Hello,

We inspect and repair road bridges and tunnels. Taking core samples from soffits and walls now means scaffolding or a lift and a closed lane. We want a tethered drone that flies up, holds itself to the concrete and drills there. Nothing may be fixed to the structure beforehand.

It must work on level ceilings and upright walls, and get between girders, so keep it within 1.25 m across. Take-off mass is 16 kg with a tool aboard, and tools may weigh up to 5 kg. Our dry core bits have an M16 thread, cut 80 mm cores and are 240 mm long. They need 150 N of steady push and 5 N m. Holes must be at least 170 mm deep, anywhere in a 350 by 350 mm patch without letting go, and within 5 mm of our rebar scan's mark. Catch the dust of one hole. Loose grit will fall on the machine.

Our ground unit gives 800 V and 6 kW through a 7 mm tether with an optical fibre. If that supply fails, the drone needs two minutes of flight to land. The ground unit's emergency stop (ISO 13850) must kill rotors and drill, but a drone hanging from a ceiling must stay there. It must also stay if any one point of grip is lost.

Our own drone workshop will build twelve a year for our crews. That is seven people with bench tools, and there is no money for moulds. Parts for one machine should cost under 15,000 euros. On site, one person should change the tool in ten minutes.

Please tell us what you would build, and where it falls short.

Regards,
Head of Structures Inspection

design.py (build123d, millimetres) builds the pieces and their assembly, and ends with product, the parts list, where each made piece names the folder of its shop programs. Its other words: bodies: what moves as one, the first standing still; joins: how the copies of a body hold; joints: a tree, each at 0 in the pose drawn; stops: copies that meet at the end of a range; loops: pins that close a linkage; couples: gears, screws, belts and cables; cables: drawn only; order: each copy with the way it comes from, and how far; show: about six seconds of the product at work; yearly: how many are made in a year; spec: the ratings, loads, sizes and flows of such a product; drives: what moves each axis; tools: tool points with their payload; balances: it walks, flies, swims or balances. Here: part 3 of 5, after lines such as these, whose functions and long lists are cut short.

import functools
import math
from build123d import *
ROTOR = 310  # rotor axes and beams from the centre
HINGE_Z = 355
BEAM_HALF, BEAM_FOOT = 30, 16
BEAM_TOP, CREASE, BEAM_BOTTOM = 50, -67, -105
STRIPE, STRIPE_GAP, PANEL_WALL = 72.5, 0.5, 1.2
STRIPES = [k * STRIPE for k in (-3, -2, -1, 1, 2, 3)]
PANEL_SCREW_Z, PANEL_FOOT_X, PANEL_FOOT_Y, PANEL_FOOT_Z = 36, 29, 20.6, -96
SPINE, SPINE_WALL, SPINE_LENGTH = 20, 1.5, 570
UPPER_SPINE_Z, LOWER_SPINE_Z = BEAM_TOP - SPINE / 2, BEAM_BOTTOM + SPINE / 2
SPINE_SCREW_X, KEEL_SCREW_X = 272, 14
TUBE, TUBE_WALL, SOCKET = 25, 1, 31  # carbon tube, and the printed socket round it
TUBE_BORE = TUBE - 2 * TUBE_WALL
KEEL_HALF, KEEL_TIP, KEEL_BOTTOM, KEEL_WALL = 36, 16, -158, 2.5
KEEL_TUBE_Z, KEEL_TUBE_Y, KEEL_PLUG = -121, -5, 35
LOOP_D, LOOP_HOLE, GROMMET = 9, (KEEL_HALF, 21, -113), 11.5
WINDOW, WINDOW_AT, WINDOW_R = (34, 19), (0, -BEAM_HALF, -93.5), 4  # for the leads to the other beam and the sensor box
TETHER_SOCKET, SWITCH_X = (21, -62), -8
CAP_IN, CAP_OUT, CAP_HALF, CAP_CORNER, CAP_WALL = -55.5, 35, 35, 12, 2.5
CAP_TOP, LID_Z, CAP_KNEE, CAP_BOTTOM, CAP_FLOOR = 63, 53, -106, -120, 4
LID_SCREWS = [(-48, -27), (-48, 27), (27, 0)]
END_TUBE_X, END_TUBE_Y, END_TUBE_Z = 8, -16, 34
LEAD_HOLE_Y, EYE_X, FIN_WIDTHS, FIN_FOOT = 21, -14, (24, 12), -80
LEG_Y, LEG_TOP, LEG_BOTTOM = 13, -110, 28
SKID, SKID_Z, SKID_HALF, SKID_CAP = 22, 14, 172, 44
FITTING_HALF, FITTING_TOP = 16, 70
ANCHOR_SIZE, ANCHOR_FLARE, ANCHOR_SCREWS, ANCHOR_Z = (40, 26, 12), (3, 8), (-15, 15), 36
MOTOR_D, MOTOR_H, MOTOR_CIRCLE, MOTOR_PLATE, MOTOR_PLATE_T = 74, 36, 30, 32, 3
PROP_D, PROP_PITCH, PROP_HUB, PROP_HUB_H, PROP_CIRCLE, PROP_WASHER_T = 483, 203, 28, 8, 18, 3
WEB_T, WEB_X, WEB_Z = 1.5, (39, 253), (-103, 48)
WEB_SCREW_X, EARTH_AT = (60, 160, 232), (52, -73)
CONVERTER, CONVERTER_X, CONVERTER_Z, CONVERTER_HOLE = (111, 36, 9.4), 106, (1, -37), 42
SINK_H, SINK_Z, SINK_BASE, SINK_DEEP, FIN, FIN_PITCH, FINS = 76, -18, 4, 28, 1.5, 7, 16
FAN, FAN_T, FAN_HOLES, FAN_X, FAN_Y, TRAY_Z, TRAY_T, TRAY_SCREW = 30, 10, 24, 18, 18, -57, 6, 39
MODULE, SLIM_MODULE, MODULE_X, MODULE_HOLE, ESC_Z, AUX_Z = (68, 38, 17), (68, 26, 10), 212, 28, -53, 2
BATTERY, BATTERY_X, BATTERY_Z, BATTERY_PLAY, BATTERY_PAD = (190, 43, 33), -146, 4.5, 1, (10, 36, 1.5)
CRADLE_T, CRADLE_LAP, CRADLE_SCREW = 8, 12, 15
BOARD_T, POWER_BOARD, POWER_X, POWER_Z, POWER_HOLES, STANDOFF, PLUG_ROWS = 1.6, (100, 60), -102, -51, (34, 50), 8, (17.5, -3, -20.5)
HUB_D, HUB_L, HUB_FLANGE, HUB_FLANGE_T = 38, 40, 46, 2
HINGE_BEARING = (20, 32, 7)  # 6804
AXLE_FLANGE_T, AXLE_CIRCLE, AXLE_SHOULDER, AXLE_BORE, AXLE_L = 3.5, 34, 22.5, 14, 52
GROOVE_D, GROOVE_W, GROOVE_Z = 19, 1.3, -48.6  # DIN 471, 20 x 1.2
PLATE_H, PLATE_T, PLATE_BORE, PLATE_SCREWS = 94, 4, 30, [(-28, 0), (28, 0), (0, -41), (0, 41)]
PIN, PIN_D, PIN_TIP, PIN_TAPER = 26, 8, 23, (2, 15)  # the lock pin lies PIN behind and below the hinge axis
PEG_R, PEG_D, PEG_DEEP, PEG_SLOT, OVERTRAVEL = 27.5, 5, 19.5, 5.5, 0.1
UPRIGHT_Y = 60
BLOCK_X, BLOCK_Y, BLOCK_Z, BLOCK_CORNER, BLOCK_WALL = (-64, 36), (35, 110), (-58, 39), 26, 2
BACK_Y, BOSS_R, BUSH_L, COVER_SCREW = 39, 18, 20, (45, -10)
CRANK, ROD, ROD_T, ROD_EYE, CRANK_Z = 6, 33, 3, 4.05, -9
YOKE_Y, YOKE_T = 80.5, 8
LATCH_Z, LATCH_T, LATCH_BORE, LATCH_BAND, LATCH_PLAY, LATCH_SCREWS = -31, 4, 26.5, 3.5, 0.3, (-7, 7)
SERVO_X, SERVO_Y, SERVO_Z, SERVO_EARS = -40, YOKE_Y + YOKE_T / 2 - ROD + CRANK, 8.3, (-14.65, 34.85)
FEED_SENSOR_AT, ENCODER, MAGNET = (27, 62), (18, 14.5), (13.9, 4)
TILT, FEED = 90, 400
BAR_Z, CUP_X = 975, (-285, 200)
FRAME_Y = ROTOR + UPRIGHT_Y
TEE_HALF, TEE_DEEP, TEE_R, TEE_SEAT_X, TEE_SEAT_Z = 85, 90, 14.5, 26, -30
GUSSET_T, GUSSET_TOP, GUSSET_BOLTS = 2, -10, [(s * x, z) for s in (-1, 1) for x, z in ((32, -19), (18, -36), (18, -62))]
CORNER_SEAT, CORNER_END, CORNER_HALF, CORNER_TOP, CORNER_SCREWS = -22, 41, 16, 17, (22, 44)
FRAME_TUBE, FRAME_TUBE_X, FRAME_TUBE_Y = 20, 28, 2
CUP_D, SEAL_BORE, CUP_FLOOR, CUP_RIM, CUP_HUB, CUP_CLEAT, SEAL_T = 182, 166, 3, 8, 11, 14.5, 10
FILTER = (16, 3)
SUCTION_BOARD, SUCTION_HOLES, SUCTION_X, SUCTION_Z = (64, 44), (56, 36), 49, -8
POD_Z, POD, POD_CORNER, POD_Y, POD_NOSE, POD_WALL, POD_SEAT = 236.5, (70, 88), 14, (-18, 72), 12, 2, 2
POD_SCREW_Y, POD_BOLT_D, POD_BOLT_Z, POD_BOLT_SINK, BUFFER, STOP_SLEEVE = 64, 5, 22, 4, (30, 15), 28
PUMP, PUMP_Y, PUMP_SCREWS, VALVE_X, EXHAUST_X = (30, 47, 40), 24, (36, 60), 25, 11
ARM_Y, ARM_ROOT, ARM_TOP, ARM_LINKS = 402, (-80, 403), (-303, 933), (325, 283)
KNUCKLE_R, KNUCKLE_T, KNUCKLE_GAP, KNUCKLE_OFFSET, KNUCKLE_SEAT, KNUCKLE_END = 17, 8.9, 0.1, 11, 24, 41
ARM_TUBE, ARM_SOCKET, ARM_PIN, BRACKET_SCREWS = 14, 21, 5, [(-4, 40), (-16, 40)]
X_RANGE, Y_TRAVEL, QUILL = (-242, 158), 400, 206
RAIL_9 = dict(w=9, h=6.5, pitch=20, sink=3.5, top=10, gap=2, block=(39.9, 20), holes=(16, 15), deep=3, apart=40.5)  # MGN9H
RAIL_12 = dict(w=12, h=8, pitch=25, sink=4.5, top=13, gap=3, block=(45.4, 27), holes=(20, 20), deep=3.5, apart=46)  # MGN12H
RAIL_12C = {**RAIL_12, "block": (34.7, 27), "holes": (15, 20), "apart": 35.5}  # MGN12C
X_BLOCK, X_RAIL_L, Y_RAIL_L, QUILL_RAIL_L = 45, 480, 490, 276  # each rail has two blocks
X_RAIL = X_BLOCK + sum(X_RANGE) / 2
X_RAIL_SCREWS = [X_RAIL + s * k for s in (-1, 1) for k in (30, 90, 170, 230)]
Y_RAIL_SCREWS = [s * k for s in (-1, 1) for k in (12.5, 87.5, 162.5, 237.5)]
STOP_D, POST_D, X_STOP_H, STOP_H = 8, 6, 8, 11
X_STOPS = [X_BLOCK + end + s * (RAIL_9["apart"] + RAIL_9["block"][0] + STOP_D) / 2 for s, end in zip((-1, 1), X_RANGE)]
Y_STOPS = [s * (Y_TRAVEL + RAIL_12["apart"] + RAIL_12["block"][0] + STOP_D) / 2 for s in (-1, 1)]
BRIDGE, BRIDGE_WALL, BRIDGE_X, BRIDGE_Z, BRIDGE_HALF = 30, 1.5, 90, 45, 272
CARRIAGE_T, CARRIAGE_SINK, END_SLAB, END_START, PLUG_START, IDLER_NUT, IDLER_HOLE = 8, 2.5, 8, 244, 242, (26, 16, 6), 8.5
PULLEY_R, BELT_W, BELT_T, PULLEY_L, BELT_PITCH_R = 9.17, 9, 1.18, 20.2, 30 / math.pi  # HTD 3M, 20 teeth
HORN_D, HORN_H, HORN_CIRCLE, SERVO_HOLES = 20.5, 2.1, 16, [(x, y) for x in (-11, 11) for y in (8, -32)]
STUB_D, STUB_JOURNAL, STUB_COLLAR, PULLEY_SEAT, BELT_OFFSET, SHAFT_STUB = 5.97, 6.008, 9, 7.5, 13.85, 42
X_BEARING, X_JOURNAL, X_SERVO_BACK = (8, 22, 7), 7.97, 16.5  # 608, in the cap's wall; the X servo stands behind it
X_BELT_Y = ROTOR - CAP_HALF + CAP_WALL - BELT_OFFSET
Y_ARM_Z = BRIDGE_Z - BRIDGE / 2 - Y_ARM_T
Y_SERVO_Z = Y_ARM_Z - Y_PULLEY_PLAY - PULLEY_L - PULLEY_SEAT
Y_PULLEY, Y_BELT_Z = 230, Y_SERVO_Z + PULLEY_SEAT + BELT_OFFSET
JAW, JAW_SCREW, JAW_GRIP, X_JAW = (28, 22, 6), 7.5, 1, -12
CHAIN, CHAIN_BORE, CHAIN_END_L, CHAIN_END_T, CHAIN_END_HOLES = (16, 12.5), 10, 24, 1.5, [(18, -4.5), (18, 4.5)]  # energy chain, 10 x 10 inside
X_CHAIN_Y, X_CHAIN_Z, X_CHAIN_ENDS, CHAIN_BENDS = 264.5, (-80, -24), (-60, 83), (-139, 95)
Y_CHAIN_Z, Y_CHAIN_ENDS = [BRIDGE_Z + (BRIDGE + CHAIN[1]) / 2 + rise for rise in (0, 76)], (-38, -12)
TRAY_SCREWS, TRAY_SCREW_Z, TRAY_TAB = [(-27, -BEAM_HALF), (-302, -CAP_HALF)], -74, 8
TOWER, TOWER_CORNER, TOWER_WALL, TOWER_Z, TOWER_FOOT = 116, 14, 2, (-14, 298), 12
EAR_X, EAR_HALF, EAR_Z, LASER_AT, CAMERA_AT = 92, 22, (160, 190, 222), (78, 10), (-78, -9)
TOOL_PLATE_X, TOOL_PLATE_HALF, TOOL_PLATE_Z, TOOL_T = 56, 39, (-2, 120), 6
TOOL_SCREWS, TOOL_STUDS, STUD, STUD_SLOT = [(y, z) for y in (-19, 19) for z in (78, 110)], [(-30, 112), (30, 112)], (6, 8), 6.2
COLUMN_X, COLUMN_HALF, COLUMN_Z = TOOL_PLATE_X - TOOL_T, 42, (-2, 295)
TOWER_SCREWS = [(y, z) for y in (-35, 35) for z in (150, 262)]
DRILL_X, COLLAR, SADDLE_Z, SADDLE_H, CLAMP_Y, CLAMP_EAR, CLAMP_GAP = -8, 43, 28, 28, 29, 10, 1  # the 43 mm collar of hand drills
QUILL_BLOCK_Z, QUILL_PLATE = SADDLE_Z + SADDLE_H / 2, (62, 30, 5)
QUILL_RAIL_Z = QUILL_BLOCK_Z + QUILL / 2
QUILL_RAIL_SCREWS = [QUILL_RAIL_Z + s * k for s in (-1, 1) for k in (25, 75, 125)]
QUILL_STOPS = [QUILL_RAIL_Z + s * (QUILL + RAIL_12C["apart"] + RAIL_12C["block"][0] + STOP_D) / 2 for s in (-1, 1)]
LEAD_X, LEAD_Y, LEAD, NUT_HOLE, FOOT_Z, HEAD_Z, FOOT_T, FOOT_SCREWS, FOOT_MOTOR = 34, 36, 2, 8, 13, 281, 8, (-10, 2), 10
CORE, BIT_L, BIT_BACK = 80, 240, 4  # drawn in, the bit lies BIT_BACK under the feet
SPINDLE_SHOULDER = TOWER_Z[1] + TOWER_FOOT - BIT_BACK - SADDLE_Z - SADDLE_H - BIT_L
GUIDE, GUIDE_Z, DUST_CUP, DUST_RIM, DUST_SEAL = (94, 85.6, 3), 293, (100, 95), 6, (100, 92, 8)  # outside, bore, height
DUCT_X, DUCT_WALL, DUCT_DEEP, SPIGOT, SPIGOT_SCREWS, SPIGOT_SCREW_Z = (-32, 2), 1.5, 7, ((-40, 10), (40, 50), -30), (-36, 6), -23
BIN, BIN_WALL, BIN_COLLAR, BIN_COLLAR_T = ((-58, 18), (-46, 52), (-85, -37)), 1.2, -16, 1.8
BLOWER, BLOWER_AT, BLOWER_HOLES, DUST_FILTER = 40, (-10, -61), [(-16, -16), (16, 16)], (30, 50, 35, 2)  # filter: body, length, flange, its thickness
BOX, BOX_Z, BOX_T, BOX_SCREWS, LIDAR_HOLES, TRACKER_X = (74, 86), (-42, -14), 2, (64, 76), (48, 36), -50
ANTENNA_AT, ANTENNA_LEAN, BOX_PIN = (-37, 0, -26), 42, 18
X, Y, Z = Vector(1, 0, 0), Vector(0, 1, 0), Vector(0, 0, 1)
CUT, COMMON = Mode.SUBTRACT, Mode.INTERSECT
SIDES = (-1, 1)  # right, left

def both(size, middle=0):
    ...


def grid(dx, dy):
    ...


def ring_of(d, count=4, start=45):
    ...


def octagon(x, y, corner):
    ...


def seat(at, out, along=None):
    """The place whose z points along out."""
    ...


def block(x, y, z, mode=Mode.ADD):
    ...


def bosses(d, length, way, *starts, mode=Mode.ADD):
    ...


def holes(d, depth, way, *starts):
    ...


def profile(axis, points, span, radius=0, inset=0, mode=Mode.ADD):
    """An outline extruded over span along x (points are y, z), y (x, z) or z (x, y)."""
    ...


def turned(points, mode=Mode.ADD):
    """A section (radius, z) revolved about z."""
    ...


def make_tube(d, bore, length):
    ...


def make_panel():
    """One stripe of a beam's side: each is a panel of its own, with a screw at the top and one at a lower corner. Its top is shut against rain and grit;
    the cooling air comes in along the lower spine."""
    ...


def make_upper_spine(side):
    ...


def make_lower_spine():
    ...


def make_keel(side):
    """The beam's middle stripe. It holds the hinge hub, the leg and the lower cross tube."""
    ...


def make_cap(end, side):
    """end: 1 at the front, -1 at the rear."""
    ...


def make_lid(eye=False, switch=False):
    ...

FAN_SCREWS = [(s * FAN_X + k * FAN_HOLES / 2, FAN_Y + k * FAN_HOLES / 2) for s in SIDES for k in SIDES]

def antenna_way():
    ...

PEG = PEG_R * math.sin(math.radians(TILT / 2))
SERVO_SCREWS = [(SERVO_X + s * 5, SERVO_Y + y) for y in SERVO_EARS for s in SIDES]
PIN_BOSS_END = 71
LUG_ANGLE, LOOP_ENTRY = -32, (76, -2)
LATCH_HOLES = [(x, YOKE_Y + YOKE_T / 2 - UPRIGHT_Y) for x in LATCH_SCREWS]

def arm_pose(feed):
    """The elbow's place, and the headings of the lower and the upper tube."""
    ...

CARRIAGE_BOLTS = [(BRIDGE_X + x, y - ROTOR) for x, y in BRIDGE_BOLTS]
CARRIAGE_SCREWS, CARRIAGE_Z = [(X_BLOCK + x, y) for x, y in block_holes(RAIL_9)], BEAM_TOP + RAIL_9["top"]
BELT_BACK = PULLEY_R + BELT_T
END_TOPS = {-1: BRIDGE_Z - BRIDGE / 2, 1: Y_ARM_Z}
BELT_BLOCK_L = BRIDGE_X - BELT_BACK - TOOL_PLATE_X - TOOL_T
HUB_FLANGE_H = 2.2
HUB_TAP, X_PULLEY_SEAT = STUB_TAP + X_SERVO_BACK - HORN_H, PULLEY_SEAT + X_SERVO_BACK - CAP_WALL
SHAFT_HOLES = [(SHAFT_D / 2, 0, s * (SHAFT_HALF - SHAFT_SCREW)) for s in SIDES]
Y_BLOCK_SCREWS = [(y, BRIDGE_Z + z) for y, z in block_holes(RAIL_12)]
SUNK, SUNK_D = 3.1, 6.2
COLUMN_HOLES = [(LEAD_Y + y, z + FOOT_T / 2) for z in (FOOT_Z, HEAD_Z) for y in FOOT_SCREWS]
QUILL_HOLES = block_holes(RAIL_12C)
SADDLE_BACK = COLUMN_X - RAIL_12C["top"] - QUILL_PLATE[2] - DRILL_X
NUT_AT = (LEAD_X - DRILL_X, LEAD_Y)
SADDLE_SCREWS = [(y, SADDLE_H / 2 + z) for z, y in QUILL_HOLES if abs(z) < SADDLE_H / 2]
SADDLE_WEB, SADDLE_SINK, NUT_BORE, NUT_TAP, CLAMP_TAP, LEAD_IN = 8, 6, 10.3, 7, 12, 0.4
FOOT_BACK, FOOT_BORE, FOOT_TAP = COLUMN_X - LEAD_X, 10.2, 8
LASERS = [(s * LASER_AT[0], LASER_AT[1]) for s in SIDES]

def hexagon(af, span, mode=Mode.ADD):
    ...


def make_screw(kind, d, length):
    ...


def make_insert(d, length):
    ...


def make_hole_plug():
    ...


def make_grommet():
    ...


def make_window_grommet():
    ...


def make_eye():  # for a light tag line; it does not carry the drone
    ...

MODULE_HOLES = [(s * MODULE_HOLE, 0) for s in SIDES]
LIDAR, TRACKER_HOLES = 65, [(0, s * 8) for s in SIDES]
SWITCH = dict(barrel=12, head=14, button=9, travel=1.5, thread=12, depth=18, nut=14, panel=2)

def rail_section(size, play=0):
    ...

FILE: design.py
def make_rail(size, length):
    with BuildPart() as rail:
        profile("x", rail_section(size), both(length))
        with Locations((0, 0, size["h"])):
            with GridLocations(size["pitch"], 1, int((length - 10) // size["pitch"]) + 1, 1):
                CounterBoreHole(1.75, 3, size["sink"])
    return rail.part


def make_rail_block(size):
    length, width = size["block"]
    with BuildPart() as carriage:
        block(both(length - 11), both(width), (size["gap"], size["top"]))
        block(both(length), both(width - 0.6), (size["gap"], size["top"] - 0.4))
        profile("x", rail_section(size, 0.1), both(length), mode=CUT)
        holes(3, size["deep"], -Z, *[(x, y, size["top"]) for x, y in grid(*size["holes"])])
    return carriage.part


def toothed_wheel(z, bore):
    """20 teeth of 3 mm pitch between two flanges, about z."""
    turned([(bore / 2, z - 6.35), (11.5, z - 6.35), (11.5, z - 5.15), (PULLEY_R, z - 5.15), (PULLEY_R, z + 5.15), (11.5, z + 5.15), (11.5, z + 6.35), (bore / 2, z + 6.35)])
    holes(2, 10.3, Z, *[(x, y, z - 5.15) for x, y in ring_of(2 * PULLEY_R - 0.56, 20, 0)])


PULLEY_SCREW_Z = 3.75


def make_pulley():
    with BuildPart() as pulley:
        toothed_wheel(BELT_OFFSET, 6)
        turned([(3, 0), (7, 0), (7, PULLEY_SEAT), (3, PULLEY_SEAT)])
        for way in (X, Y):
            holes(3, 8, way, (0, 0, PULLEY_SCREW_Z))
    return pulley.part


IDLER_Z, IDLER_L = BELT_OFFSET - CAP_WALL, 18.2


def make_idler_wheel():
    with BuildPart() as wheel:
        toothed_wheel(IDLER_Z, 9.1)
    return wheel.part


def make_idler_sleeve():
    with BuildPart() as sleeve:
        turned([(2.6, 0), (6.5, 0), (6.5, IDLER_Z - 6.45), (4.5, IDLER_Z - 6.45), (4.5, IDLER_Z + 6.45), (5.5, IDLER_Z + 6.45), (5.5, IDLER_L), (2.6, IDLER_L)])
    return sleeve.part


def make_belt(centres):  # an open belt whose ends meet in the jaw, drawn as a closed loop without teeth
    with BuildPart() as belt:
        with BuildSketch():
            SlotCenterToCenter(centres, 2 * BELT_BACK)
            SlotCenterToCenter(centres, 2 * PULLEY_R, mode=CUT)
        extrude(amount=BELT_W / 2, both=True)
    return belt.part


ELBOW_AXIS, ELBOW_REACH = 12, 18.5


def make_elbow():
    with BuildPart() as elbow:
        bosses(5, 4, -Z, (0, 0, 0))
        hexagon(8, (0, 4))
        bosses(10.5, ELBOW_AXIS, Z, (0, 0, 4))
        bosses(10.4, ELBOW_REACH, X, (0, 0, ELBOW_AXIS - 1.5))
        holes(2.5, ELBOW_AXIS + 3, Z, (0, 0, -4))
        holes(2.5, ELBOW_REACH, X, (0, 0, ELBOW_AXIS - 1.5))
        holes(4.2, 12, -X, (ELBOW_REACH, 0, ELBOW_AXIS - 1.5))
    return elbow.part


def make_disc(d, high):
    with BuildPart() as disc:
        bosses(d, high, Z, (0, 0, 0))
    return disc.part


PUMP_X = POD[0] / 2 - POD_WALL
PUMP_PORTS = [(x - PUMP_X, 0, 0) for x in (VALVE_X, EXHAUST_X)]


def make_pump():
    """Drawn from its mounting face; the head is at y = 0."""
    wide, long, high = PUMP
    with BuildPart() as pump:
        profile("y", octagon((-wide, 0), both(high), 2), (0, long - 5))
        bosses(24, 5, Y, (-wide / 2, long - 5, 0))
        holes(3, 6, -X, *[(0, y - PUMP_Y, 0) for y in PUMP_SCREWS])
        holes(5, 6, Y, *PUMP_PORTS)
    return pump.part


def make_valve():
    with BuildPart() as valve:
        block(both(14), (-16, 0), both(24))
        bosses(5, 4, Y, (0, 0, 0))
        bosses(3, 7, -Z, (0, -8, -12))
        holes(5, 5, -Z, (0, -8, 12))
    return valve.part


def make_silencer():
    with BuildPart() as silencer:
        turned([(1.2, -4), (2.5, -4), (2.5, 0), (3.5, 0), (3, 7), (0, 7), (0, 5), (1.2, 5)])
        hexagon(8, (0, 2.5))
        holes(2.4, 2.5, Z, (0, 0, 0))
    return silencer.part


def make_vacuum_sensor():
    with BuildPart() as sensor:
        turned([(0, -4), (2.5, -4), (2.5, 0), (5, 0), (5, 9), (0, 9)])
    return sensor.part


def make_drill_case():
    with BuildPart() as case:
        turned([(6.1, 0), (COLLAR / 2 - 0.5, 0), (COLLAR / 2, -0.5), (COLLAR / 2, -SADDLE_H), (28, -SADDLE_H), (28, -58), (31, -58), (31, -86), (28, -89), (0, -89), (0, -20), (6.1, -20)])
        holes(4, 22, -Z, *[(x, y, -61) for x, y in ring_of(62, 16)])
    return case.part


def make_drill_spindle():
    with BuildPart() as spindle:
        turned([(0, -19.9), (6, -19.9), (6, 0.3), (9, 0.3), (9, SPINDLE_SHOULDER), (8, SPINDLE_SHOULDER), (8, SPINDLE_SHOULDER + 17), (7, SPINDLE_SHOULDER + 18), (0, SPINDLE_SHOULDER + 18)])
        hexagon(22, (1, SPINDLE_SHOULDER))
    return spindle.part


def make_core_bit():
    r = CORE / 2
    with BuildPart() as bit:
        turned([(8, 0), (12, 0), (12, 20), (r + 2.5, 22), (r + 2.5, BIT_L - 8), (r + 3, BIT_L - 8), (r + 3, BIT_L), (r, BIT_L), (r, BIT_L - 8), (r + 1, BIT_L - 8), (r + 1, 25), (0, 25), (0, 20), (8, 20)])
        with BuildSketch(Plane.XY.offset(BIT_L)):  # between the diamond segments
            with PolarLocations(r + 1.5, 8):
                Rectangle(8, 9)
        extrude(amount=-8, mode=CUT)
        hexagon(24, (0, 14))
        holes(16, 20, Z, (0, 0, 0))
    return bit.part


LEAD_L = HEAD_Z + FOOT_T - FOOT_Z


def make_quill_motor():
    with BuildPart() as motor:
        turned([(4.1, 2), (5, 2), (5, 0), (14, 0), (14, -30), (13.5, -30), (13.5, -58), (12, -58), (12, -66), (0, -66), (0, -8), (4.1, -8)])
        holes(3, 6, -Z, *[(0, s * FOOT_MOTOR, 0) for s in SIDES])
    return motor.part


def make_lead_screw():
    with BuildPart() as screw:
        turned([(0, -7.9), (4, -7.9), (4, LEAD_L - 1), (3, LEAD_L), (0, LEAD_L)])
    return screw.part


NUT_FLANGE = 3.5


def make_lead_nut():
    with BuildPart() as nut:
        turned([(4, NUT_FLANGE), (11, NUT_FLANGE), (11, 0), (5.1, 0), (5.1, -11.5), (4, -11.5)])
        holes(3.5, NUT_FLANGE, Z, *[(x, y, 0) for x, y in ring_of(2 * NUT_HOLE, 4, 0)])
    return nut.part


def make_optic(length):
    with BuildPart() as barrel:
        turned([(0, -length), (6, -length), (6, 0), (7, 0), (7, 3), (4, 3), (4, 2), (0, 2)])
    return barrel.part


def make_dust_filter():
    body, length, flange, t = DUST_FILTER
    with BuildPart() as cartridge:
        turned([(0, -length), (body / 2, -length), (body / 2, -t), (flange / 2, -t), (flange / 2, 0), (9, 0), (9, 2 - length), (0, 2 - length)])
    return cartridge.part


def make_blower():
    with BuildPart() as blower:
        with BuildSketch():
            RectangleRounded(BLOWER, BLOWER, 3)
            with Locations(BLOWER_HOLES):
                Circle(1.6, mode=CUT)
        extrude(amount=3)
        turned([(0, 3), (18, 3), (18, 16), (12, 16), (12, 28), (0, 28)])
        bosses(12, 22, -Y, (10, 0, 9.5))
        holes(9, 8, Y, (10, -22, 9.5))
        holes(14, 6, Z, (0, 0, 0))
    return blower.part


def make_chain_end():
    """The end bracket of an energy chain, drawn from the last link's middle."""
    wide, high = CHAIN
    with BuildPart() as bracket:
        block((0, CHAIN_END_L), both(wide), both(high))
        block((0, CHAIN_END_L), both(CHAIN_BORE), (CHAIN_END_T - high / 2, high), CUT)
        block((CHAIN_END_L / 2, CHAIN_END_L), both(wide), (CHAIN_END_T - high / 2, high), CUT)
        holes(3.2, high, Z, *[(x, y, -high / 2) for x, y in CHAIN_END_HOLES])
    return bracket.part


def make_light_strip():
    with BuildPart() as strip:
        block(both(600), both(8), (0, 3))
    return strip.part


# Places of all copies; where there are two, the right one comes first

BEAMS = [Pos(0, s * ROTOR, HINGE_Z) * Rot(0, 0, 90 - 90 * s) for s in SIDES]
CORNERS = [(end, side) for side in SIDES for end in (1, -1)]
CAPS = [Pos(end * ROTOR, side * ROTOR, HINGE_Z) * Rot(0, 0, 90 - 90 * end) for end, side in CORNERS]
CUPS = [Pos(CUP_X[end > 0], side * FRAME_Y, BAR_Z) * Rot(0, 0, 90 - 90 * end) for end, side in CORNERS]
TEES = [Pos(0, s * FRAME_Y, BAR_Z) for s in SIDES]
PODS = [Pos(0, s * FRAME_Y, POD_Z) * Rot(0, 0, 90 - 90 * s) for s in SIDES]
SKIDS = [Pos(0, s * (ROTOR + LEG_Y), SKID_Z) * Rot(0, 0, 90 - 90 * s) for s in SIDES]
TOOL, SENSORS = Pos(0, 0, HINGE_Z), Pos(0, 0, HINGE_Z + KEEL_TUBE_Z)
PLANT = Location(Plane(origin=(0, 0, 0), x_dir=Y, z_dir=X))  # a plate standing across x


def on(frames, *places):
    return [frame * place for frame in frames for place in places]


def point(side, x, y, z):
    """A point of the left beam's frame, or its mirror image on the right."""
    return Vector(x, side * (ROTOR + y), HINGE_Z + z)


def sided(spots, out, along=None):
    turn = lambda way, s: way and Vector(way.X, s * way.Y, way.Z)
    return [seat(point(s, *at), turn(out, s), turn(along, s)) for s in SIDES for at in spots]


def outer(x, z, y=0):
    """On the outboard face of a web."""
    return seat((x, y - SPINE / 2, z), Y, -X)


def inner(x, z, y=0):
    return seat((x, -SPINE / 2 - WEB_T - y, z), -Y, X)


def on_arm(at, heading, out):
    return seat((at[0], ARM_Y, at[1]), out * Y, (math.cos(heading), 0, math.sin(heading)))


PANELS = [Pos(x, 0, 0) * Rot(0, 0, turn) for x in STRIPES for turn in (0, 180)]
YELLOW = [p for p in PANELS if round(abs(p.position.X) / STRIPE) == 2]
BLACK = [p for p in PANELS if round(abs(p.position.X) / STRIPE) != 2]
MOTORS = on(CAPS, Pos(0, 0, CAP_BOTTOM))
PROPS = on(MOTORS, Pos(0, 0, -MOTOR_H - PROP_HUB_H / 2))
TRAY = Pos(CONVERTER_X, -SPINE / 2, TRAY_Z)
X_SERVO = seat(point(-1, -ROTOR, X_SERVO_BACK - CAP_HALF, 0), Y, -X)
X_STUB = seat(point(1, -ROTOR, -CAP_HALF, 0), -Y, -X)
Y_SERVO = seat((BRIDGE_X, Y_PULLEY, HINGE_Z + Y_SERVO_Z), Z, Y)
PULLEYS = [f * seat((0, 0, z + PULLEY_L), -Z, way) for f, z, way in ((X_SERVO, X_PULLEY_SEAT, -Y), (X_STUB, PULLEY_SEAT - CAP_WALL, -X))] + [Y_SERVO * Pos(0, 0, PULLEY_SEAT) * Rot(0, 0, 135)]
IDLERS = [*sided([(ROTOR, -CAP_HALF, 0)], -Y), seat((BRIDGE_X, -Y_PULLEY, HINGE_Z + Y_BELT_Z + IDLER_Z), -Z)]
SHAFT = seat((-ROTOR, 0, HINGE_Z), Y, -Z)
X_RAILS = [Pos(X_RAIL, s * ROTOR, HINGE_Z + BEAM_TOP) for s in SIDES]
Y_RAIL = seat((BRIDGE_X - BRIDGE / 2, 0, HINGE_Z + BRIDGE_Z), -X, Y)
QUILL_RAIL = seat((COLUMN_X, 0, HINGE_Z + QUILL_RAIL_Z), -X, Z)
JAWS = [seat((BRIDGE_X + X_JAW, s * X_BELT_Y, HINGE_Z + BELT_BACK), -Z, X) for s in SIDES] + [seat((BRIDGE_X - BELT_BACK, 0, HINGE_Z + Y_BELT_Z), X, Y)]
QUILL_PLATE_AT = QUILL_RAIL * Pos(-QUILL / 2, 0, RAIL_12C["top"])
X_CHAIN_BRACKETS = [TOOL * seat((x, X_CHAIN_Y, z), up, X) for x, z, up in zip(X_CHAIN_ENDS, X_CHAIN_Z, (Z, -Z))]
Y_CHAIN_BRACKETS = [TOOL * seat((BRIDGE_X, y, z), Z, -Y) for y, z in zip(Y_CHAIN_ENDS, Y_CHAIN_Z)]
BLOWER_SEAT = TOOL * seat((BIN[0][1], *BLOWER_AT), X, Y)
CRADLES = on(BEAMS, *[Pos(BATTERY_X, -SPINE / 2, BATTERY_Z) * Rot(0, turn, 0) * Pos(BATTERY[0] / 2, 0, 0) for turn in (0, 180)])
LATCHES = on(BEAMS, Pos(0, UPRIGHT_Y, LATCH_Z - LATCH_T / 2))
PLATE_AT, COLUMN_AT = TOOL * Pos(TOOL_PLATE_X, 0, 0) * PLANT, TOOL * Pos(COLUMN_X, 0, 0) * PLANT
SADDLE, DRILL = TOOL * Pos(DRILL_X, 0, SADDLE_Z), TOOL * Pos(DRILL_X, 0, SADDLE_Z + SADDLE_H)
FOOT, HEAD = (TOOL * Pos(LEAD_X, LEAD_Y, z) for z in (FOOT_Z, HEAD_Z))
LEAD_NUT = SADDLE * Pos(*NUT_AT, SADDLE_H)
AXLES = sided([(0, BLOCK_Y[0] + AXLE_FLANGE_T, 0)], Y, X)
LOCK_PLATES = on(BEAMS, seat((0, BEAM_HALF, 0), Y, -X))
LOCK_SERVOS = sided([(SERVO_X, SERVO_Y, SERVO_Z)], -Z, -Y)
PUMPS = on(PODS, *[Rot(0, turn, 0) * Pos(PUMP_X, PUMP_Y, 0) for turn in (0, 180)])
VALVES = on(PODS, *[Pos(x, PUMP_Y, 0) for x in (VALVE_X, -VALVE_X)])
ELBOW, LOWER_HEADING, UPPER_HEADING = arm_pose(0)
KNUCKLES = [on_arm(ARM_ROOT, LOWER_HEADING, -1), on_arm(ELBOW, LOWER_HEADING + math.pi, -1), on_arm(ELBOW, UPPER_HEADING, 1), on_arm(ARM_TOP, UPPER_HEADING + math.pi, 1)]
ARM_TUBES = [math.sqrt(ARM_LINKS[0] ** 2 - 4 * KNUCKLE_OFFSET ** 2) - 2 * KNUCKLE_SEAT, ARM_LINKS[1] - 2 * KNUCKLE_SEAT]
ARM_PINS = [seat((x, ARM_Y + KNUCKLE_T + 0.1, z), Y) for x, z in (ARM_ROOT, ELBOW, ARM_TOP)]
BRACKET = Pos(ARM_TOP[0], ARM_Y, ARM_TOP[1])
SUCTION = CUPS[3] * seat((SUCTION_X, 0, SUCTION_Z), X, Y)
POWER = on(BEAMS, outer(POWER_X, POWER_Z, STANDOFF - WEB_T))
SENSOR_PLATE = SENSORS * Pos(0, 0, BOX_Z[0] - BOX_T)
ANCHOR = SKIDS[0] * seat((0, -FITTING_HALF, ANCHOR_Z), -Y, X)
TETHER_AT = seat(point(-1, TETHER_SOCKET[0], -BEAM_HALF, TETHER_SOCKET[1]), Y, -Z)
SWITCHES = on([CAPS[0], CAPS[3]], Pos(SWITCH_X, 0, CAP_TOP))
EARTHS = on(BEAMS, inner(*EARTH_AT) * Rot(0, 0, 180))
END_TUBE_L, KEEL_TUBE_L, FRAME_TUBE_L = 2 * (ROTOR + END_TUBE_Y), 2 * (ROTOR + KEEL_TUBE_Y), 2 * (FRAME_Y + FRAME_TUBE_Y)
SLEEVE_Z = HINGE_Z + BLOCK_Z[1] + 1.5 + FEED
SLEEVE_L, LEG_L, SKID_L = BAR_Z - TEE_DEEP - SLEEVE_Z, HINGE_Z + LEG_TOP - LEG_BOTTOM, 2 * (SKID_HALF - 12)
BAR_L = [abs(x) + CORNER_SEAT - TEE_SEAT_X for x in CUP_X]
FRAME_TUBES = [CUP_X[0] - FRAME_TUBE_X, CUP_X[1] + FRAME_TUBE_X]

AT = {
    # beams
    "Right keel": BEAMS[:1], "Left keel": BEAMS[1:],
    "Right upper spine": on(BEAMS[:1], Pos(0, 0, UPPER_SPINE_Z)), "Left upper spine": on(BEAMS[1:], Pos(0, 0, UPPER_SPINE_Z)),
    "Lower spine": on(BEAMS, Pos(0, 0, LOWER_SPINE_Z)),
    "Keel screw": on(BEAMS, *[seat((x, BEAM_HALF - 4, UPPER_SPINE_Z), Y) for x in both(2 * KEEL_SCREW_X)]),
    "Keel plug": on(BEAMS, seat((0, -BEAM_HALF, 0), -Y)),
    "Window grommet": on(BEAMS, seat(WINDOW_AT, -Y, X)), "Keel grommet": sided([LOOP_HOLE], X), "Cover grommet": sided([(BLOCK_X[1], *LOOP_ENTRY)], X),
    "Black panel": on(BEAMS, *BLACK), "Yellow panel": on(BEAMS, *YELLOW),
    "Panel top screw": on(on(BEAMS, *PANELS), seat((0, BEAM_HALF, PANEL_SCREW_Z), Y)),
    "Panel foot screw": on(on(BEAMS, *PANELS), seat((PANEL_FOOT_X, PANEL_FOOT_Y, PANEL_FOOT_Z), Y)),
    "Right front cap": CAPS[:1], "Right rear cap": CAPS[1:2], "Left front cap": CAPS[2:3], "Left rear cap": CAPS[3:],
    "Spine screw": on(CAPS, Pos(SPINE_SCREW_X - ROTOR, 0, LID_Z), seat((SPINE_SCREW_X - ROTOR, 0, BEAM_BOTTOM - 3), -Z)),
    "Cap lid": CAPS[1:2], "Switch lid": [CAPS[0], CAPS[3]], "Eye lid": CAPS[2:3],
    "Lid screw": on(CAPS, *[Pos(x, y, LID_Z + 2.5) for x, y in LID_SCREWS]),
    "Eye insert": on(CAPS[2:3], Pos(EYE_X, 0, CAP_TOP)), "Safety eye": on(CAPS[2:3], Pos(EYE_X, 0, CAP_TOP)),
    "End tube": [seat((s * (ROTOR + END_TUBE_X), -END_TUBE_L / 2, HINGE_Z + END_TUBE_Z), Y) for s in SIDES],
    "Keel tube": [seat((0, -KEEL_TUBE_L / 2, HINGE_Z + KEEL_TUBE_Z), Y, X)],

    "Leg": on(SKIDS, Pos(0, 0, LEG_BOTTOM - SKID_Z)), "Skid fitting": SKIDS, "Skid": on(SKIDS, seat((-SKID_L / 2, 0, 0), X)),
    "Skid cap": on(SKIDS, *[seat((s * (SKID_HALF - SKID_CAP), 0, 0), s * X, -Z) for s in SIDES]),
    "Tether anchor": [ANCHOR], "Anchor screw": on([ANCHOR], *[Pos(x, 0, ANCHOR_SIZE[2]) for x in ANCHOR_SCREWS]),
    "Tether socket": [TETHER_AT], "Socket nut": on([TETHER_AT], seat((0, 0, -KEEL_WALL), -Z)), "Tether plug": [TETHER_AT],
    # rotors
    "Motor plate": on(MOTORS, Pos(0, 0, CAP_FLOOR)),
    "Motor screw, thread lock": on(MOTORS, *[Pos(x, y, CAP_FLOOR + MOTOR_PLATE_T) for x, y in ring_of(MOTOR_CIRCLE)]),
    "Motor stator": MOTORS, "Motor bell": MOTORS,
    "Counterclockwise propeller": [PROPS[0], PROPS[3]], "Clockwise propeller": [PROPS[1], PROPS[2]],
    "Propeller washer": on(PROPS, Pos(0, 0, -PROP_HUB_H / 2 - PROP_WASHER_T)),
    "Propeller screw, thread lock": on(PROPS, *[seat((x, y, -PROP_HUB_H / 2 - PROP_WASHER_T), -Z) for x, y in ring_of(PROP_CIRCLE)]),
    # supply and control
    "Battery switch": SWITCHES, "Switch button": SWITCHES, "Switch nut": on(SWITCHES, Pos(0, 0, SWITCH["panel"] - CAP_WALL)),
    "Earth tag": EARTHS, "Earth screw": on(EARTHS, Pos(0, 0, 1.6)), "Earth nut": on(EARTHS, seat((0, 0, -WEB_T), -Z)),
    "Converter web": on(BEAMS, inner(0, 0, -WEB_T)), "Battery web": on(BEAMS, inner(0, 0, -WEB_T)),
    "Web screw": on(BEAMS, *[inner(s * x, z) for s in SIDES for x in WEB_SCREW_X for z in (UPPER_SPINE_Z, LOWER_SPINE_Z)]),
    "Bus converter": on(BEAMS, *[inner(CONVERTER_X, z) for z in CONVERTER_Z]),
    "Converter screw": on(BEAMS, *[inner(CONVERTER_X + s * CONVERTER_HOLE, z, CONVERTER[2]) for z in CONVERTER_Z for s in SIDES]),
    "Heat sink": on(BEAMS, Pos(CONVERTER_X, -SPINE / 2, SINK_Z)),
    "Fan tray": on(BEAMS, TRAY), "Fan": on(BEAMS, *[TRAY * Pos(s * FAN_X, FAN_Y, -TRAY_T - FAN_T) for s in SIDES]),
    "Fan screw": on(BEAMS, *[TRAY * seat((x, y, -TRAY_T - FAN_T), -Z) for x, y in FAN_SCREWS]),
    "Tray screw": on(BEAMS, *[inner(CONVERTER_X + s * TRAY_SCREW, TRAY_Z - 5) for s in SIDES]),
    "Speed controller": on(BEAMS, *[outer(s * MODULE_X, ESC_Z) for s in SIDES]),
    "Controller screw, thread lock": on(BEAMS, *[inner(s * MODULE_X + x, ESC_Z) for s in SIDES for x, _ in MODULE_HOLES]),
    "Computer": on(BEAMS[:1], outer(MODULE_X, AUX_Z)), "Fibre converter": on(BEAMS[:1], inner(MODULE_X, AUX_Z)),
    "Computer screw": on(BEAMS[:1], *[inner(MODULE_X + x, AUX_Z, SLIM_MODULE[2]) for x, _ in MODULE_HOLES]),
    "Regulator": on(BEAMS[1:], outer(MODULE_X, AUX_Z)), "Stop receiver": on(BEAMS[1:], inner(MODULE_X, AUX_Z)),
    "Regulator screw, nylon patch": on(BEAMS[1:], *[inner(MODULE_X + x, AUX_Z, SLIM_MODULE[2]) for x, _ in MODULE_HOLES]),
    "Backup battery": on(BEAMS, outer(BATTERY_X, BATTERY_Z)),
    "Battery cradle": CRADLES, "Battery pad": on(CRADLES, seat((-CRADLE_LAP / 2, BATTERY[2] + BATTERY_PLAY, 0), -Y, X)),
    "Cradle screw": on(BEAMS, *[inner(BATTERY_X + x, BATTERY_Z + z) for x, z in grid(BATTERY[0] + CRADLE_T, 2 * CRADLE_SCREW)]),
    "Board standoff": on(POWER, *[Pos(x, y, -STANDOFF) for x, y in grid(*POWER_HOLES)]),
    "Power board": POWER, "Power board screw": on(POWER, *[Pos(x, y, BOARD_T) for x, y in grid(*POWER_HOLES)]),
    "Sensor box": [SENSORS], "Sensor box screw": on([SENSORS], seat((BOX_PIN, 0, 0), X)), "Sensor plate": [SENSOR_PLATE],
    "Sensor plate screw": on([SENSOR_PLATE], *[seat((x, y, 0), -Z) for x, y in grid(*BOX_SCREWS)]),
    "Flight controller": on([SENSOR_PLATE], Pos(0, 0, BOX_T)),
    "Lidar": on([SENSOR_PLATE], seat((0, 0, 0), -Z, X)), "Tracking camera": on([SENSOR_PLATE], seat((TRACKER_X, 0, 0), -Z, X)),
    "Sensor screw": on([SENSOR_PLATE], *[Pos(x, y, BOX_T) for x, y in grid(*LIDAR_HOLES) + [(TRACKER_X, y) for _, y in TRACKER_HOLES]]),
    "Antenna": on([SENSORS], seat(Vector(ANTENNA_AT) + antenna_way() * 5, antenna_way())),
    # hinge, body side
    "Hinge hub": on(BEAMS, seat((0, BEAM_HALF, 0), Y)),
    "Hinge bearing outer ring": sided([(0, y, 0) for y in (BEAM_HALF - HINGE_BEARING[2], BEAM_HALF - HUB_L)], Y),
    "Hinge bearing inner ring": sided([(0, y, 0) for y in (BEAM_HALF - HINGE_BEARING[2], BEAM_HALF - HUB_L)], Y),
    "Lock plate": LOCK_PLATES, "Tilt encoder": on(BEAMS[:1], seat((0, -BEAM_HALF, 0), Y)),
    "Keel insert": on(LOCK_PLATES, *[Pos(x, y, 0) for x, y in PLATE_SCREWS]),
    "Lock plate screw, thread lock": on(LOCK_PLATES, *[Pos(x, y, PLATE_T) for x, y in PLATE_SCREWS]),
    # carriages
    "Right hinge housing": [Pos(point(-1, 0, 0, 0))], "Left hinge housing": [Pos(point(1, 0, 0, 0))],
    "Right hinge cover": [Pos(point(-1, 0, 0, 0))], "Left hinge cover": [Pos(point(1, 0, 0, 0))],
    "Hinge cover screw": [seat(point(s, x, *COVER_SCREW), k * X) for s in SIDES for k, x in zip(SIDES, BLOCK_X)],
    "Hinge axle": AXLES, "Circlip": on(AXLES, Pos(0, 0, GROOVE_Z - 1.2)),
    "Tilt magnet": on(AXLES[:1], Pos(0, 0, -AXLE_L)), "Feed sensor": [Pos(point(-1, *FEED_SENSOR_AT, BLOCK_Z[1]))],
    "Axle insert": on(AXLES, *[seat((x, y, 0), -Z) for x, y in ring_of(AXLE_CIRCLE)]),
    "Axle screw, thread lock": on(AXLES, *[seat((x, y, -AXLE_FLANGE_T), -Z) for x, y in ring_of(AXLE_CIRCLE)]),
    "Stop dowel": sided([(-PEG, BLOCK_Y[0] + PEG_DEEP, PEG)], -Y),
    "Slide bush": [seat(point(s, 0, UPRIGHT_Y, z), k * Z) for s in SIDES for k, z in zip(SIDES, BLOCK_Z)],
    "Pin bush": [seat(point(s, -PIN, y, -PIN), k * s * Y) for s in SIDES for k, y in zip(SIDES, (BLOCK_Y[0] + 1, PIN_BOSS_END))],
    "Lock servo": LOCK_SERVOS, "Lock servo horn": LOCK_SERVOS,
    "Lock servo screw": sided([(x, y, SERVO_Z) for x, y in SERVO_SCREWS], Z),
    "Pushrod": sided([(SERVO_X, SERVO_Y - CRANK, CRANK_Z - ROD_T - 0.5)], Z, Y),
    "Crank pin, thread lock": sided([(SERVO_X, SERVO_Y - CRANK, CRANK_Z - 4)], -Z), "Yoke pin, thread lock": sided([(SERVO_X, SERVO_Y - CRANK + ROD, CRANK_Z - 4)], -Z),
    "Lock pin": sided([(-PIN, YOKE_Y, -PIN)], -Y),
    "Yoke": [seat(point(s, -PIN, YOKE_Y + YOKE_T * (s > 0), -PIN), -Y, X) for s in SIDES],
    "Yoke screw, thread lock": sided([(-PIN, YOKE_Y + YOKE_T, -PIN)], Y),
    "Latch": LATCHES, "Latch screw, thread lock": on(LATCHES, *[seat((x, y, 0), -Z) for x, y in LATCH_HOLES]),
    # cup frame
    "Upright": on(PODS, Pos(0, 0, POD_SEAT)), "Tee": TEES, "Stop sleeve": [Pos(0, s * FRAME_Y, SLEEVE_Z) for s in SIDES],
    "Gusset": on(TEES, *[seat((0, y, 0), -Y, X) for y in (-TEE_R, TEE_R + GUSSET_T)]),
    "Gusset screw": [seat((x, s * (FRAME_Y + TEE_R + GUSSET_T), BAR_Z + z), s * Y) for s in SIDES for x, z in GUSSET_BOLTS],
    "Gusset nut": [seat((x, s * (FRAME_Y - TEE_R - GUSSET_T), BAR_Z + z), -s * Y) for s in SIDES for x, z in GUSSET_BOLTS],
    "Line cleat": on(TEES[:1], seat((0, -TEE_R - GUSSET_T, -32), -Y, X)),
    "Rear cup bar": on(TEES, seat((-TEE_SEAT_X, 0, 0), -X)), "Front cup bar": on(TEES, seat((TEE_SEAT_X, 0, 0), X)),
    "Frame tube": [seat((x, -FRAME_TUBE_L / 2, BAR_Z), Y) for x in FRAME_TUBES],
    "Right-hand corner": CUPS[:1], "Left-hand corner": CUPS[1:3], "Board corner": CUPS[3:],
    "Suction cup": on(CUPS, Pos(0, 0, CORNER_TOP)), "Cup seal": on(CUPS, Pos(0, 0, CORNER_TOP + CUP_RIM)),
    "Cup insert": on(CUPS, *[seat((x, y, CORNER_TOP), -Z) for x, y in grid(*CORNER_SCREWS)]),
    "Cup screw": on(CUPS, *[seat((x, y, CORNER_TOP - 4), -Z) for x, y in grid(*CORNER_SCREWS)]),
    "Port insert": on(CUPS, seat((0, 0, CORNER_TOP), -Z)), "Hose elbow": on(CUPS, seat((0, 0, CORNER_TOP), -Z, -X)),
    "Cup filter": on(CUPS, Pos(0, 0, CORNER_TOP + CUP_HUB - FILTER[1])),
    "Suction board": [SUCTION], "Suction board screw": on([SUCTION], *[Pos(x, y, BOARD_T) for x, y in grid(*SUCTION_HOLES)]),
    "Light strip": [seat((FRAME_TUBES[0], 0, BAR_Z - FRAME_TUBE / 2), -Z, Y)],
    "Pod": PODS, "Pod cover": on(PODS, Pos(0, POD_Y[1], 0)), "Feed buffer": on(PODS, Pos(0, 0, POD[1] / 2)),
    "Pod bolt, thread lock": on(PODS, seat((POD[0] / 2 - POD_BOLT_SINK, 0, POD_BOLT_Z), X)), "Pod insert": on(PODS, seat((-POD[0] / 2, 0, POD_BOLT_Z), -X)),
    "Pod screw": on(PODS, *[seat((0, POD_SCREW_Y, s * POD[1] / 2), s * Z) for s in SIDES]),
    "Vacuum pump": PUMPS, "Pump screw": on(PUMPS, *[seat((POD_WALL, y - PUMP_Y, 0), X) for y in PUMP_SCREWS]),
    "Vent valve": VALVES, "Vacuum sensor": on(VALVES, Pos(0, -8, 12)), "Exhaust silencer": on(PUMPS, seat(PUMP_PORTS[1], -Y, Z)),
    # cable arm
    "Arm knuckle": KNUCKLES[:3], "Top knuckle": KNUCKLES[3:], "Arm bracket": [BRACKET],
    "Bracket screw": on([BRACKET], *[seat((x, -11, z), Y) for x, z in BRACKET_SCREWS]),
    "Lower arm tube": on(KNUCKLES[:1], seat((KNUCKLE_SEAT, -KNUCKLE_OFFSET, 0), X)), "Upper arm tube": on(KNUCKLES[2:3], seat((KNUCKLE_SEAT, -KNUCKLE_OFFSET, 0), X)),
    "Arm pin": ARM_PINS, "Arm nut": on(ARM_PINS, seat((0, 0, -2 * KNUCKLE_T - 0.2), -Z)),
    # gantry
    "X nut bar": on(X_RAILS, Pos(0, 0, -SPINE_WALL)), "Y nut bar": on([Y_RAIL], Pos(0, 0, -BRIDGE_WALL)),
    "X rail": X_RAILS, "X rail block": on(X_RAILS, *[Pos(x - X_RAIL, 0, 0) for x in both(RAIL_9["apart"], X_BLOCK)]),
    "X rail screw": on(X_RAILS, *[Pos(x - X_RAIL, 0, RAIL_9["h"] - RAIL_9["sink"]) for x in X_RAIL_SCREWS]),
    "Y rail": [Y_RAIL], "Y rail block": on([Y_RAIL], *[Pos(y, 0, 0) for y in both(RAIL_12["apart"])]), "Y rail screw": on([Y_RAIL], *[Pos(y, 0, RAIL_12["h"] - RAIL_12["sink"]) for y in Y_RAIL_SCREWS]),
    "X buffer": on(X_RAILS, *[Pos(x - X_RAIL, 0, 0) for x in X_STOPS]),
    "Rail buffer": on([Y_RAIL], *[Pos(y, 0, 0) for y in Y_STOPS]) + on([QUILL_RAIL], *[Pos(z - QUILL_RAIL_Z, 0, 0) for z in QUILL_STOPS]),
    "X servo": [X_SERVO], "X servo horn": [X_SERVO], "Y servo": [Y_SERVO], "Y servo horn": [Y_SERVO],
    "X servo screw": on([X_SERVO], *[Pos(x, y, X_SERVO_BACK) for x, y in SERVO_HOLES]), "Y servo screw": on([Y_SERVO], *[Pos(x, y, CAP_WALL) for x, y in SERVO_HOLES]),
    **{f"X bearing {ring} ring": on([X_SERVO], Pos(0, 0, X_SERVO_BACK - X_BEARING[2])) for ring in ("outer", "inner")},
    **{f"Y bearing {ring} ring": on([TOOL], Pos(BRIDGE_X, Y_PULLEY, Y_ARM_Z)) for ring in ("outer", "inner")}, "Bearing arm": on([TOOL], Pos(BRIDGE_X, 0, Y_ARM_Z)),
    "X servo hub": on([X_SERVO], Pos(0, 0, HORN_H)), "Y servo hub": on([Y_SERVO], Pos(0, 0, HORN_H)),
    "Hub screw, thread lock": on([X_SERVO, Y_SERVO], *[Pos(x, y, HORN_H + HUB_FLANGE_H) for x, y in ring_of(HORN_CIRCLE)]),
    "Shaft stub": [X_STUB], "Stub bearing outer ring": on([X_STUB], Pos(0, 0, -6)), "Stub bearing inner ring": on([X_STUB], Pos(0, 0, -6)),
    "Cross shaft": [SHAFT], "Shaft screw, thread lock": on([SHAFT], *[seat(at, X) for at in SHAFT_HOLES]),
    "Pulley": PULLEYS, "Pulley set screw, thread lock": on(PULLEYS, *[seat(way * (STUB_D / 2 + 4) + Z * PULLEY_SCREW_Z, way) for way in (X, Y)]),
    "Idler sleeve": IDLERS, "Idler wheel": IDLERS,
    "X idler screw": on(IDLERS[:2], Pos(0, 0, IDLER_L)), "Idler washer": on(IDLERS[:2], seat((0, 0, -6), -Z)), "Idler nut": on(IDLERS[:2], seat((0, 0, -7), -Z)),
    "Y idler screw, thread lock": on(IDLERS[2:], Pos(0, 0, IDLER_L)), "Idler spacer": on(IDLERS[2:], seat((0, 0, 0), -Z)),
    "Idler nut bar": [seat((BRIDGE_X, -Y_PULLEY, HINGE_Z + BRIDGE_Z - BRIDGE / 2 + BRIDGE_WALL), -Z, X)],
    "X belt": [seat((0, s * X_BELT_Y, HINGE_Z), Y, X) for s in SIDES], "Y belt": [seat((BRIDGE_X, 0, HINGE_Z + Y_BELT_Z), Z, Y)],
    "Bridge": [seat((BRIDGE_X, 0, HINGE_Z + BRIDGE_Z), Z, Y)], "Bridge plug": on([TOOL * Pos(BRIDGE_X, 0, BRIDGE_Z)], Rot(0, 0, 180), Pos()),
    "Chain tray": BEAMS[1:], "Chain tray screw": on(BEAMS[1:], *[seat((x, face - TRAY_TAB, TRAY_SCREW_Z), -Y) for x, face in TRAY_SCREWS]),
    "Chain bracket": X_CHAIN_BRACKETS + Y_CHAIN_BRACKETS,
    "Chain bracket screw": on(X_CHAIN_BRACKETS + Y_CHAIN_BRACKETS, *[Pos(x, y, CHAIN_END_T - CHAIN[1] / 2) for x, y in CHAIN_END_HOLES]),
    "Right carriage plate": [Pos(point(-1, 0, 0, CARRIAGE_Z))], "Left carriage plate": [Pos(point(1, 0, 0, CARRIAGE_Z))],
    "Carriage screw, thread lock": sided([(x, y, CARRIAGE_Z + CARRIAGE_T - CARRIAGE_SINK) for x, y in CARRIAGE_SCREWS], Z),
    **{f"{hand} bridge bolt": [Pos(point(s, x, y, CARRIAGE_Z + CARRIAGE_T)) for x, y in CARRIAGE_BOLTS] for hand, s in zip(("Right", "Left"), SIDES)},
    "Bridge insert": [Pos(point(s, x, y, END_TOPS[s])) for s in SIDES for x, y in CARRIAGE_BOLTS],
    "Right bridge end": [TOOL * Pos(BRIDGE_X, 0, 0)], "Left bridge end": [TOOL * Pos(BRIDGE_X, 0, 0)],
    "Belt jaw": JAWS, "X jaw screw": on(JAWS[:2], *[Pos(0, y, JAW[2] + JAW_GRIP) for y in both(2 * JAW_SCREW)]),
    "Y jaw screw": on(JAWS[2:], *[Pos(0, y, JAW[2] + JAW_GRIP) for y in both(2 * JAW_SCREW)]), "Belt block": on(JAWS[2:], Pos(0, 0, -BELT_BLOCK_L)),
    # tool
    "Tool plate": [PLATE_AT], "Tool plate screw, thread lock": on([PLATE_AT], *[seat((x, y, SUNK), -Z) for x, y in Y_BLOCK_SCREWS]),
    "Tool stud, thread lock": on([PLATE_AT], *[Pos(x, y, STUD[1]) for x, y in TOOL_STUDS]), "Tool screw": on([PLATE_AT], *[Pos(x, y, TOOL_T) for x, y in TOOL_SCREWS]),
    "Column": [COLUMN_AT], "Column screw": on([COLUMN_AT], *[Pos(x, y, TOOL_T) for x, y in COLUMN_HOLES]),
    "Quill rail": [QUILL_RAIL], "Quill rail block": on([QUILL_RAIL], *[Pos(z, 0, 0) for z in both(RAIL_12C["apart"], -QUILL / 2)]),
    "Quill plate": [QUILL_PLATE_AT], "Quill plate screw, thread lock": on([QUILL_PLATE_AT], *[Pos(z, y, QUILL_PLATE[2]) for z, y in QUILL_HOLES if abs(z) > SADDLE_H / 2]),
    "Quill rail screw": on([QUILL_RAIL], *[Pos(z - QUILL_RAIL_Z, 0, RAIL_12["h"] - RAIL_12["sink"]) for z in QUILL_RAIL_SCREWS]),
    "Quill foot": [FOOT], "Quill head": [HEAD], "Head insert": on([HEAD], *[seat((FOOT_BACK, y, FOOT_T / 2), X) for y in FOOT_SCREWS]),
    "Quill motor": [FOOT], "Lead screw": [FOOT], "Quill motor screw, thread lock": on([FOOT], *[Pos(0, s * FOOT_MOTOR, FOOT_T) for s in SIDES]),
    "Lead nut": [LEAD_NUT], "Lead nut screw, thread lock": on([LEAD_NUT], *[Pos(s * NUT_HOLE, 0, NUT_FLANGE) for s in SIDES]),
    "Saddle": [SADDLE], "Saddle screw, thread lock": on([SADDLE], *[seat((SADDLE_BACK - SADDLE_WEB, y, z), -X) for y, z in SADDLE_SCREWS]),
    "Clamp cap": [SADDLE], "Clamp screw": on([SADDLE], *[seat((-CLAMP_GAP / 2 - CLAMP_EAR, s * CLAMP_Y, SADDLE_H / 2), -X) for s in SIDES]),
    "Drill motor": [DRILL], "Drill spindle": [DRILL], "Core bit": on([DRILL], Pos(0, 0, SPINDLE_SHOULDER)),
    "Tower": [TOOL], "Tower screw": on([COLUMN_AT], *[Pos(x, y, TOOL_T + TOWER_WALL) for x, y in TOWER_SCREWS]),
    "Dust seal": on([TOOL], Pos(DRILL_X, 0, TOWER_Z[1] + DUST_RIM)), "Guide ring": on([TOOL], Pos(DRILL_X, 0, GUIDE_Z)),
    "Dust bin": [TOOL], "Dust bin screw": on([TOOL], *[seat((x, SPIGOT[1][1] + BIN_COLLAR_T, SPIGOT_SCREW_Z), Y) for x in SPIGOT_SCREWS]),
    "Dust filter": [BLOWER_SEAT], "Dust blower": [BLOWER_SEAT], "Blower screw": on([BLOWER_SEAT], *[Pos(x, y, 3) for x, y in BLOWER_HOLES]),
    "Line laser": on([TOOL], *[Pos(x, y, EAR_Z[2]) for x, y in LASERS]), "Aiming camera": on([TOOL], Pos(*CAMERA_AT, EAR_Z[2])),
}
AT["X buffer screw"] = on(AT["X buffer"], Pos(0, 0, X_STOP_H))
AT["Y buffer screw"], AT["Quill buffer screw"] = (on(buffers, Pos(0, 0, STOP_H)) for buffers in (AT["Rail buffer"][:2], AT["Rail buffer"][2:]))
AT["X post"], AT["Rail post"] = AT["X buffer"], AT["Rail buffer"]

FASTENERS = {
    ("ISO7380", 3, 6): ["Controller screw, thread lock", "Power board screw", "Sensor screw", "Pump screw"],
    ("ISO7380", 3, 8): ["Tower screw", "Lead nut screw, thread lock"], ("ISO7380", 3, 10): ["Latch screw, thread lock"],
    ("ISO7380", 3, 12): ["Quill motor screw, thread lock"],
    ("ISO7380", 3, 16): ["Converter screw", "Computer screw", "Regulator screw, nylon patch", "Propeller screw, thread lock", "Quill buffer screw", "X buffer screw"],
    ("ISO7380", 3, 30): ["Y jaw screw"], ("ISO4762", 3, 40): ["Gusset screw"],
    ("ISO4762", 2, 4): ["Hub screw, thread lock"], ("ISO4762", 2.5, 6): ["Y servo screw"], ("ISO4762", 2.5, 20): ["X servo screw"],
    ("ISO4762", 3, 6): ["Tool plate screw, thread lock", "Shaft screw, thread lock"], ("ISO4762", 3, 8): ["Quill rail screw", "Carriage screw, thread lock", "Quill plate screw, thread lock"],
    ("ISO4762", 3, 10): ["X rail screw", "Y rail screw"], ("ISO4762", 3, 16): ["Saddle screw, thread lock"],
    ("ISO4762", 4, 10): ["Cup screw", "Earth screw"], ("ISO4762", 4, 12): ["Motor screw, thread lock"], ("ISO4762", 4, 16): ["Yoke screw, thread lock"], ("ISO4762", 4, 20): ["Clamp screw"],
    ("ISO4762", 4, 45): ["Right bridge bolt"], ("ISO4762", 4, 50): ["Left bridge bolt"],
    ("ISO4762", 5, 12): ["Tool screw"], ("ISO4762", 5, 30): ["Y idler screw, thread lock"], ("ISO4762", 5, 35): ["X idler screw"],
    ("ISO10642", 3, 12): ["Column screw"], ("ISO10642", 4, 10): ["Lock plate screw, thread lock", "Axle screw, thread lock"],
    ("ISO4026", 3, 4): ["Pulley set screw, thread lock"],
    ("TAPPING", 2.9, 6.5): ["Web screw", "Chain bracket screw"], ("TAPPING", 2.9, 19): ["Anchor screw"], ("TAPPING", 2.9, 22): ["Keel screw"], ("TAPPING", 2.9, 25): ["Panel top screw"],
    ("TAPPING", 2.9, 9.5): ["Spine screw", "Lid screw", "Tray screw", "Cradle screw", "Sensor plate screw", "Sensor box screw", "Hinge cover screw", "Lock servo screw", "Suction board screw", "Pod screw",
                            "Dust bin screw", "Blower screw"],
    ("TAPPING", 2.9, 13): ["Bracket screw"], ("TAPPING", 2.9, 16): ["Panel foot screw", "Fan screw", "Chain tray screw", "X jaw screw", "Y buffer screw"],
}
SCREW = {name: size for size, names in FASTENERS.items() for name in names}


def placed(name, piece=None):
    piece = piece or make_screw(*SCREW[name])
    return [place * piece for place in AT[name]]


if __name__ == "__main__":
    assembly = Compound(children=[
        *placed("Right keel", make_keel(-1)),  # Right keel
        *placed("Left keel", make_keel(1)),  # Left keel
        *placed("Right upper spine", make_upper_spine(-1)),  # Right upper spine
        *placed("Left upper spine", make_upper_spine(1)),  # Left upper spine
        *placed("Lower spine", make_lower_spine()),  # Lower spine
        *placed("Keel screw"),  # Keel screw
        *placed("Keel plug", make_hole_plug()),  # Keel plug
        *placed("Window grommet", make_window_grommet()),  # Window grommet
        *placed("Keel grommet", make_grommet()),  # Keel grommet
        *placed("Cover grommet", make_grommet()),  # Cover grommet
        *placed("Black panel", make_panel()),  # Black panel
        *placed("Yellow panel", make_panel()),  # Yellow panel
        *placed("Panel top screw"),  # Panel top screw
        *placed("Panel foot screw"),  # Panel foot screw
        *placed("Right front cap", make_cap(1, -1)),  # Right front cap
        *placed("Right rear cap", make_cap(-1, -1)),  # Right rear cap
        *placed("Left front cap", make_cap(1, 1)),  # Left front cap
        *placed("Left rear cap", make_cap(-1, 1)),  # Left rear cap
        *placed("Spine screw"),  # Spine screw
        *placed("Cap lid", make_lid()),  # Cap lid
        *placed("Switch lid", make_lid(switch=True)),  # Switch lid
        *placed("Eye lid", make_lid(eye=True)),  # Eye lid
        *placed("Lid screw"),  # Lid screw
        *placed("Eye insert", make_insert(4, 6)),  # Eye insert
        *placed("Safety eye", make_eye()),  # Safety eye
        *placed("End tube", make_tube(TUBE, TUBE_BORE, END_TUBE_L)),  # End tube
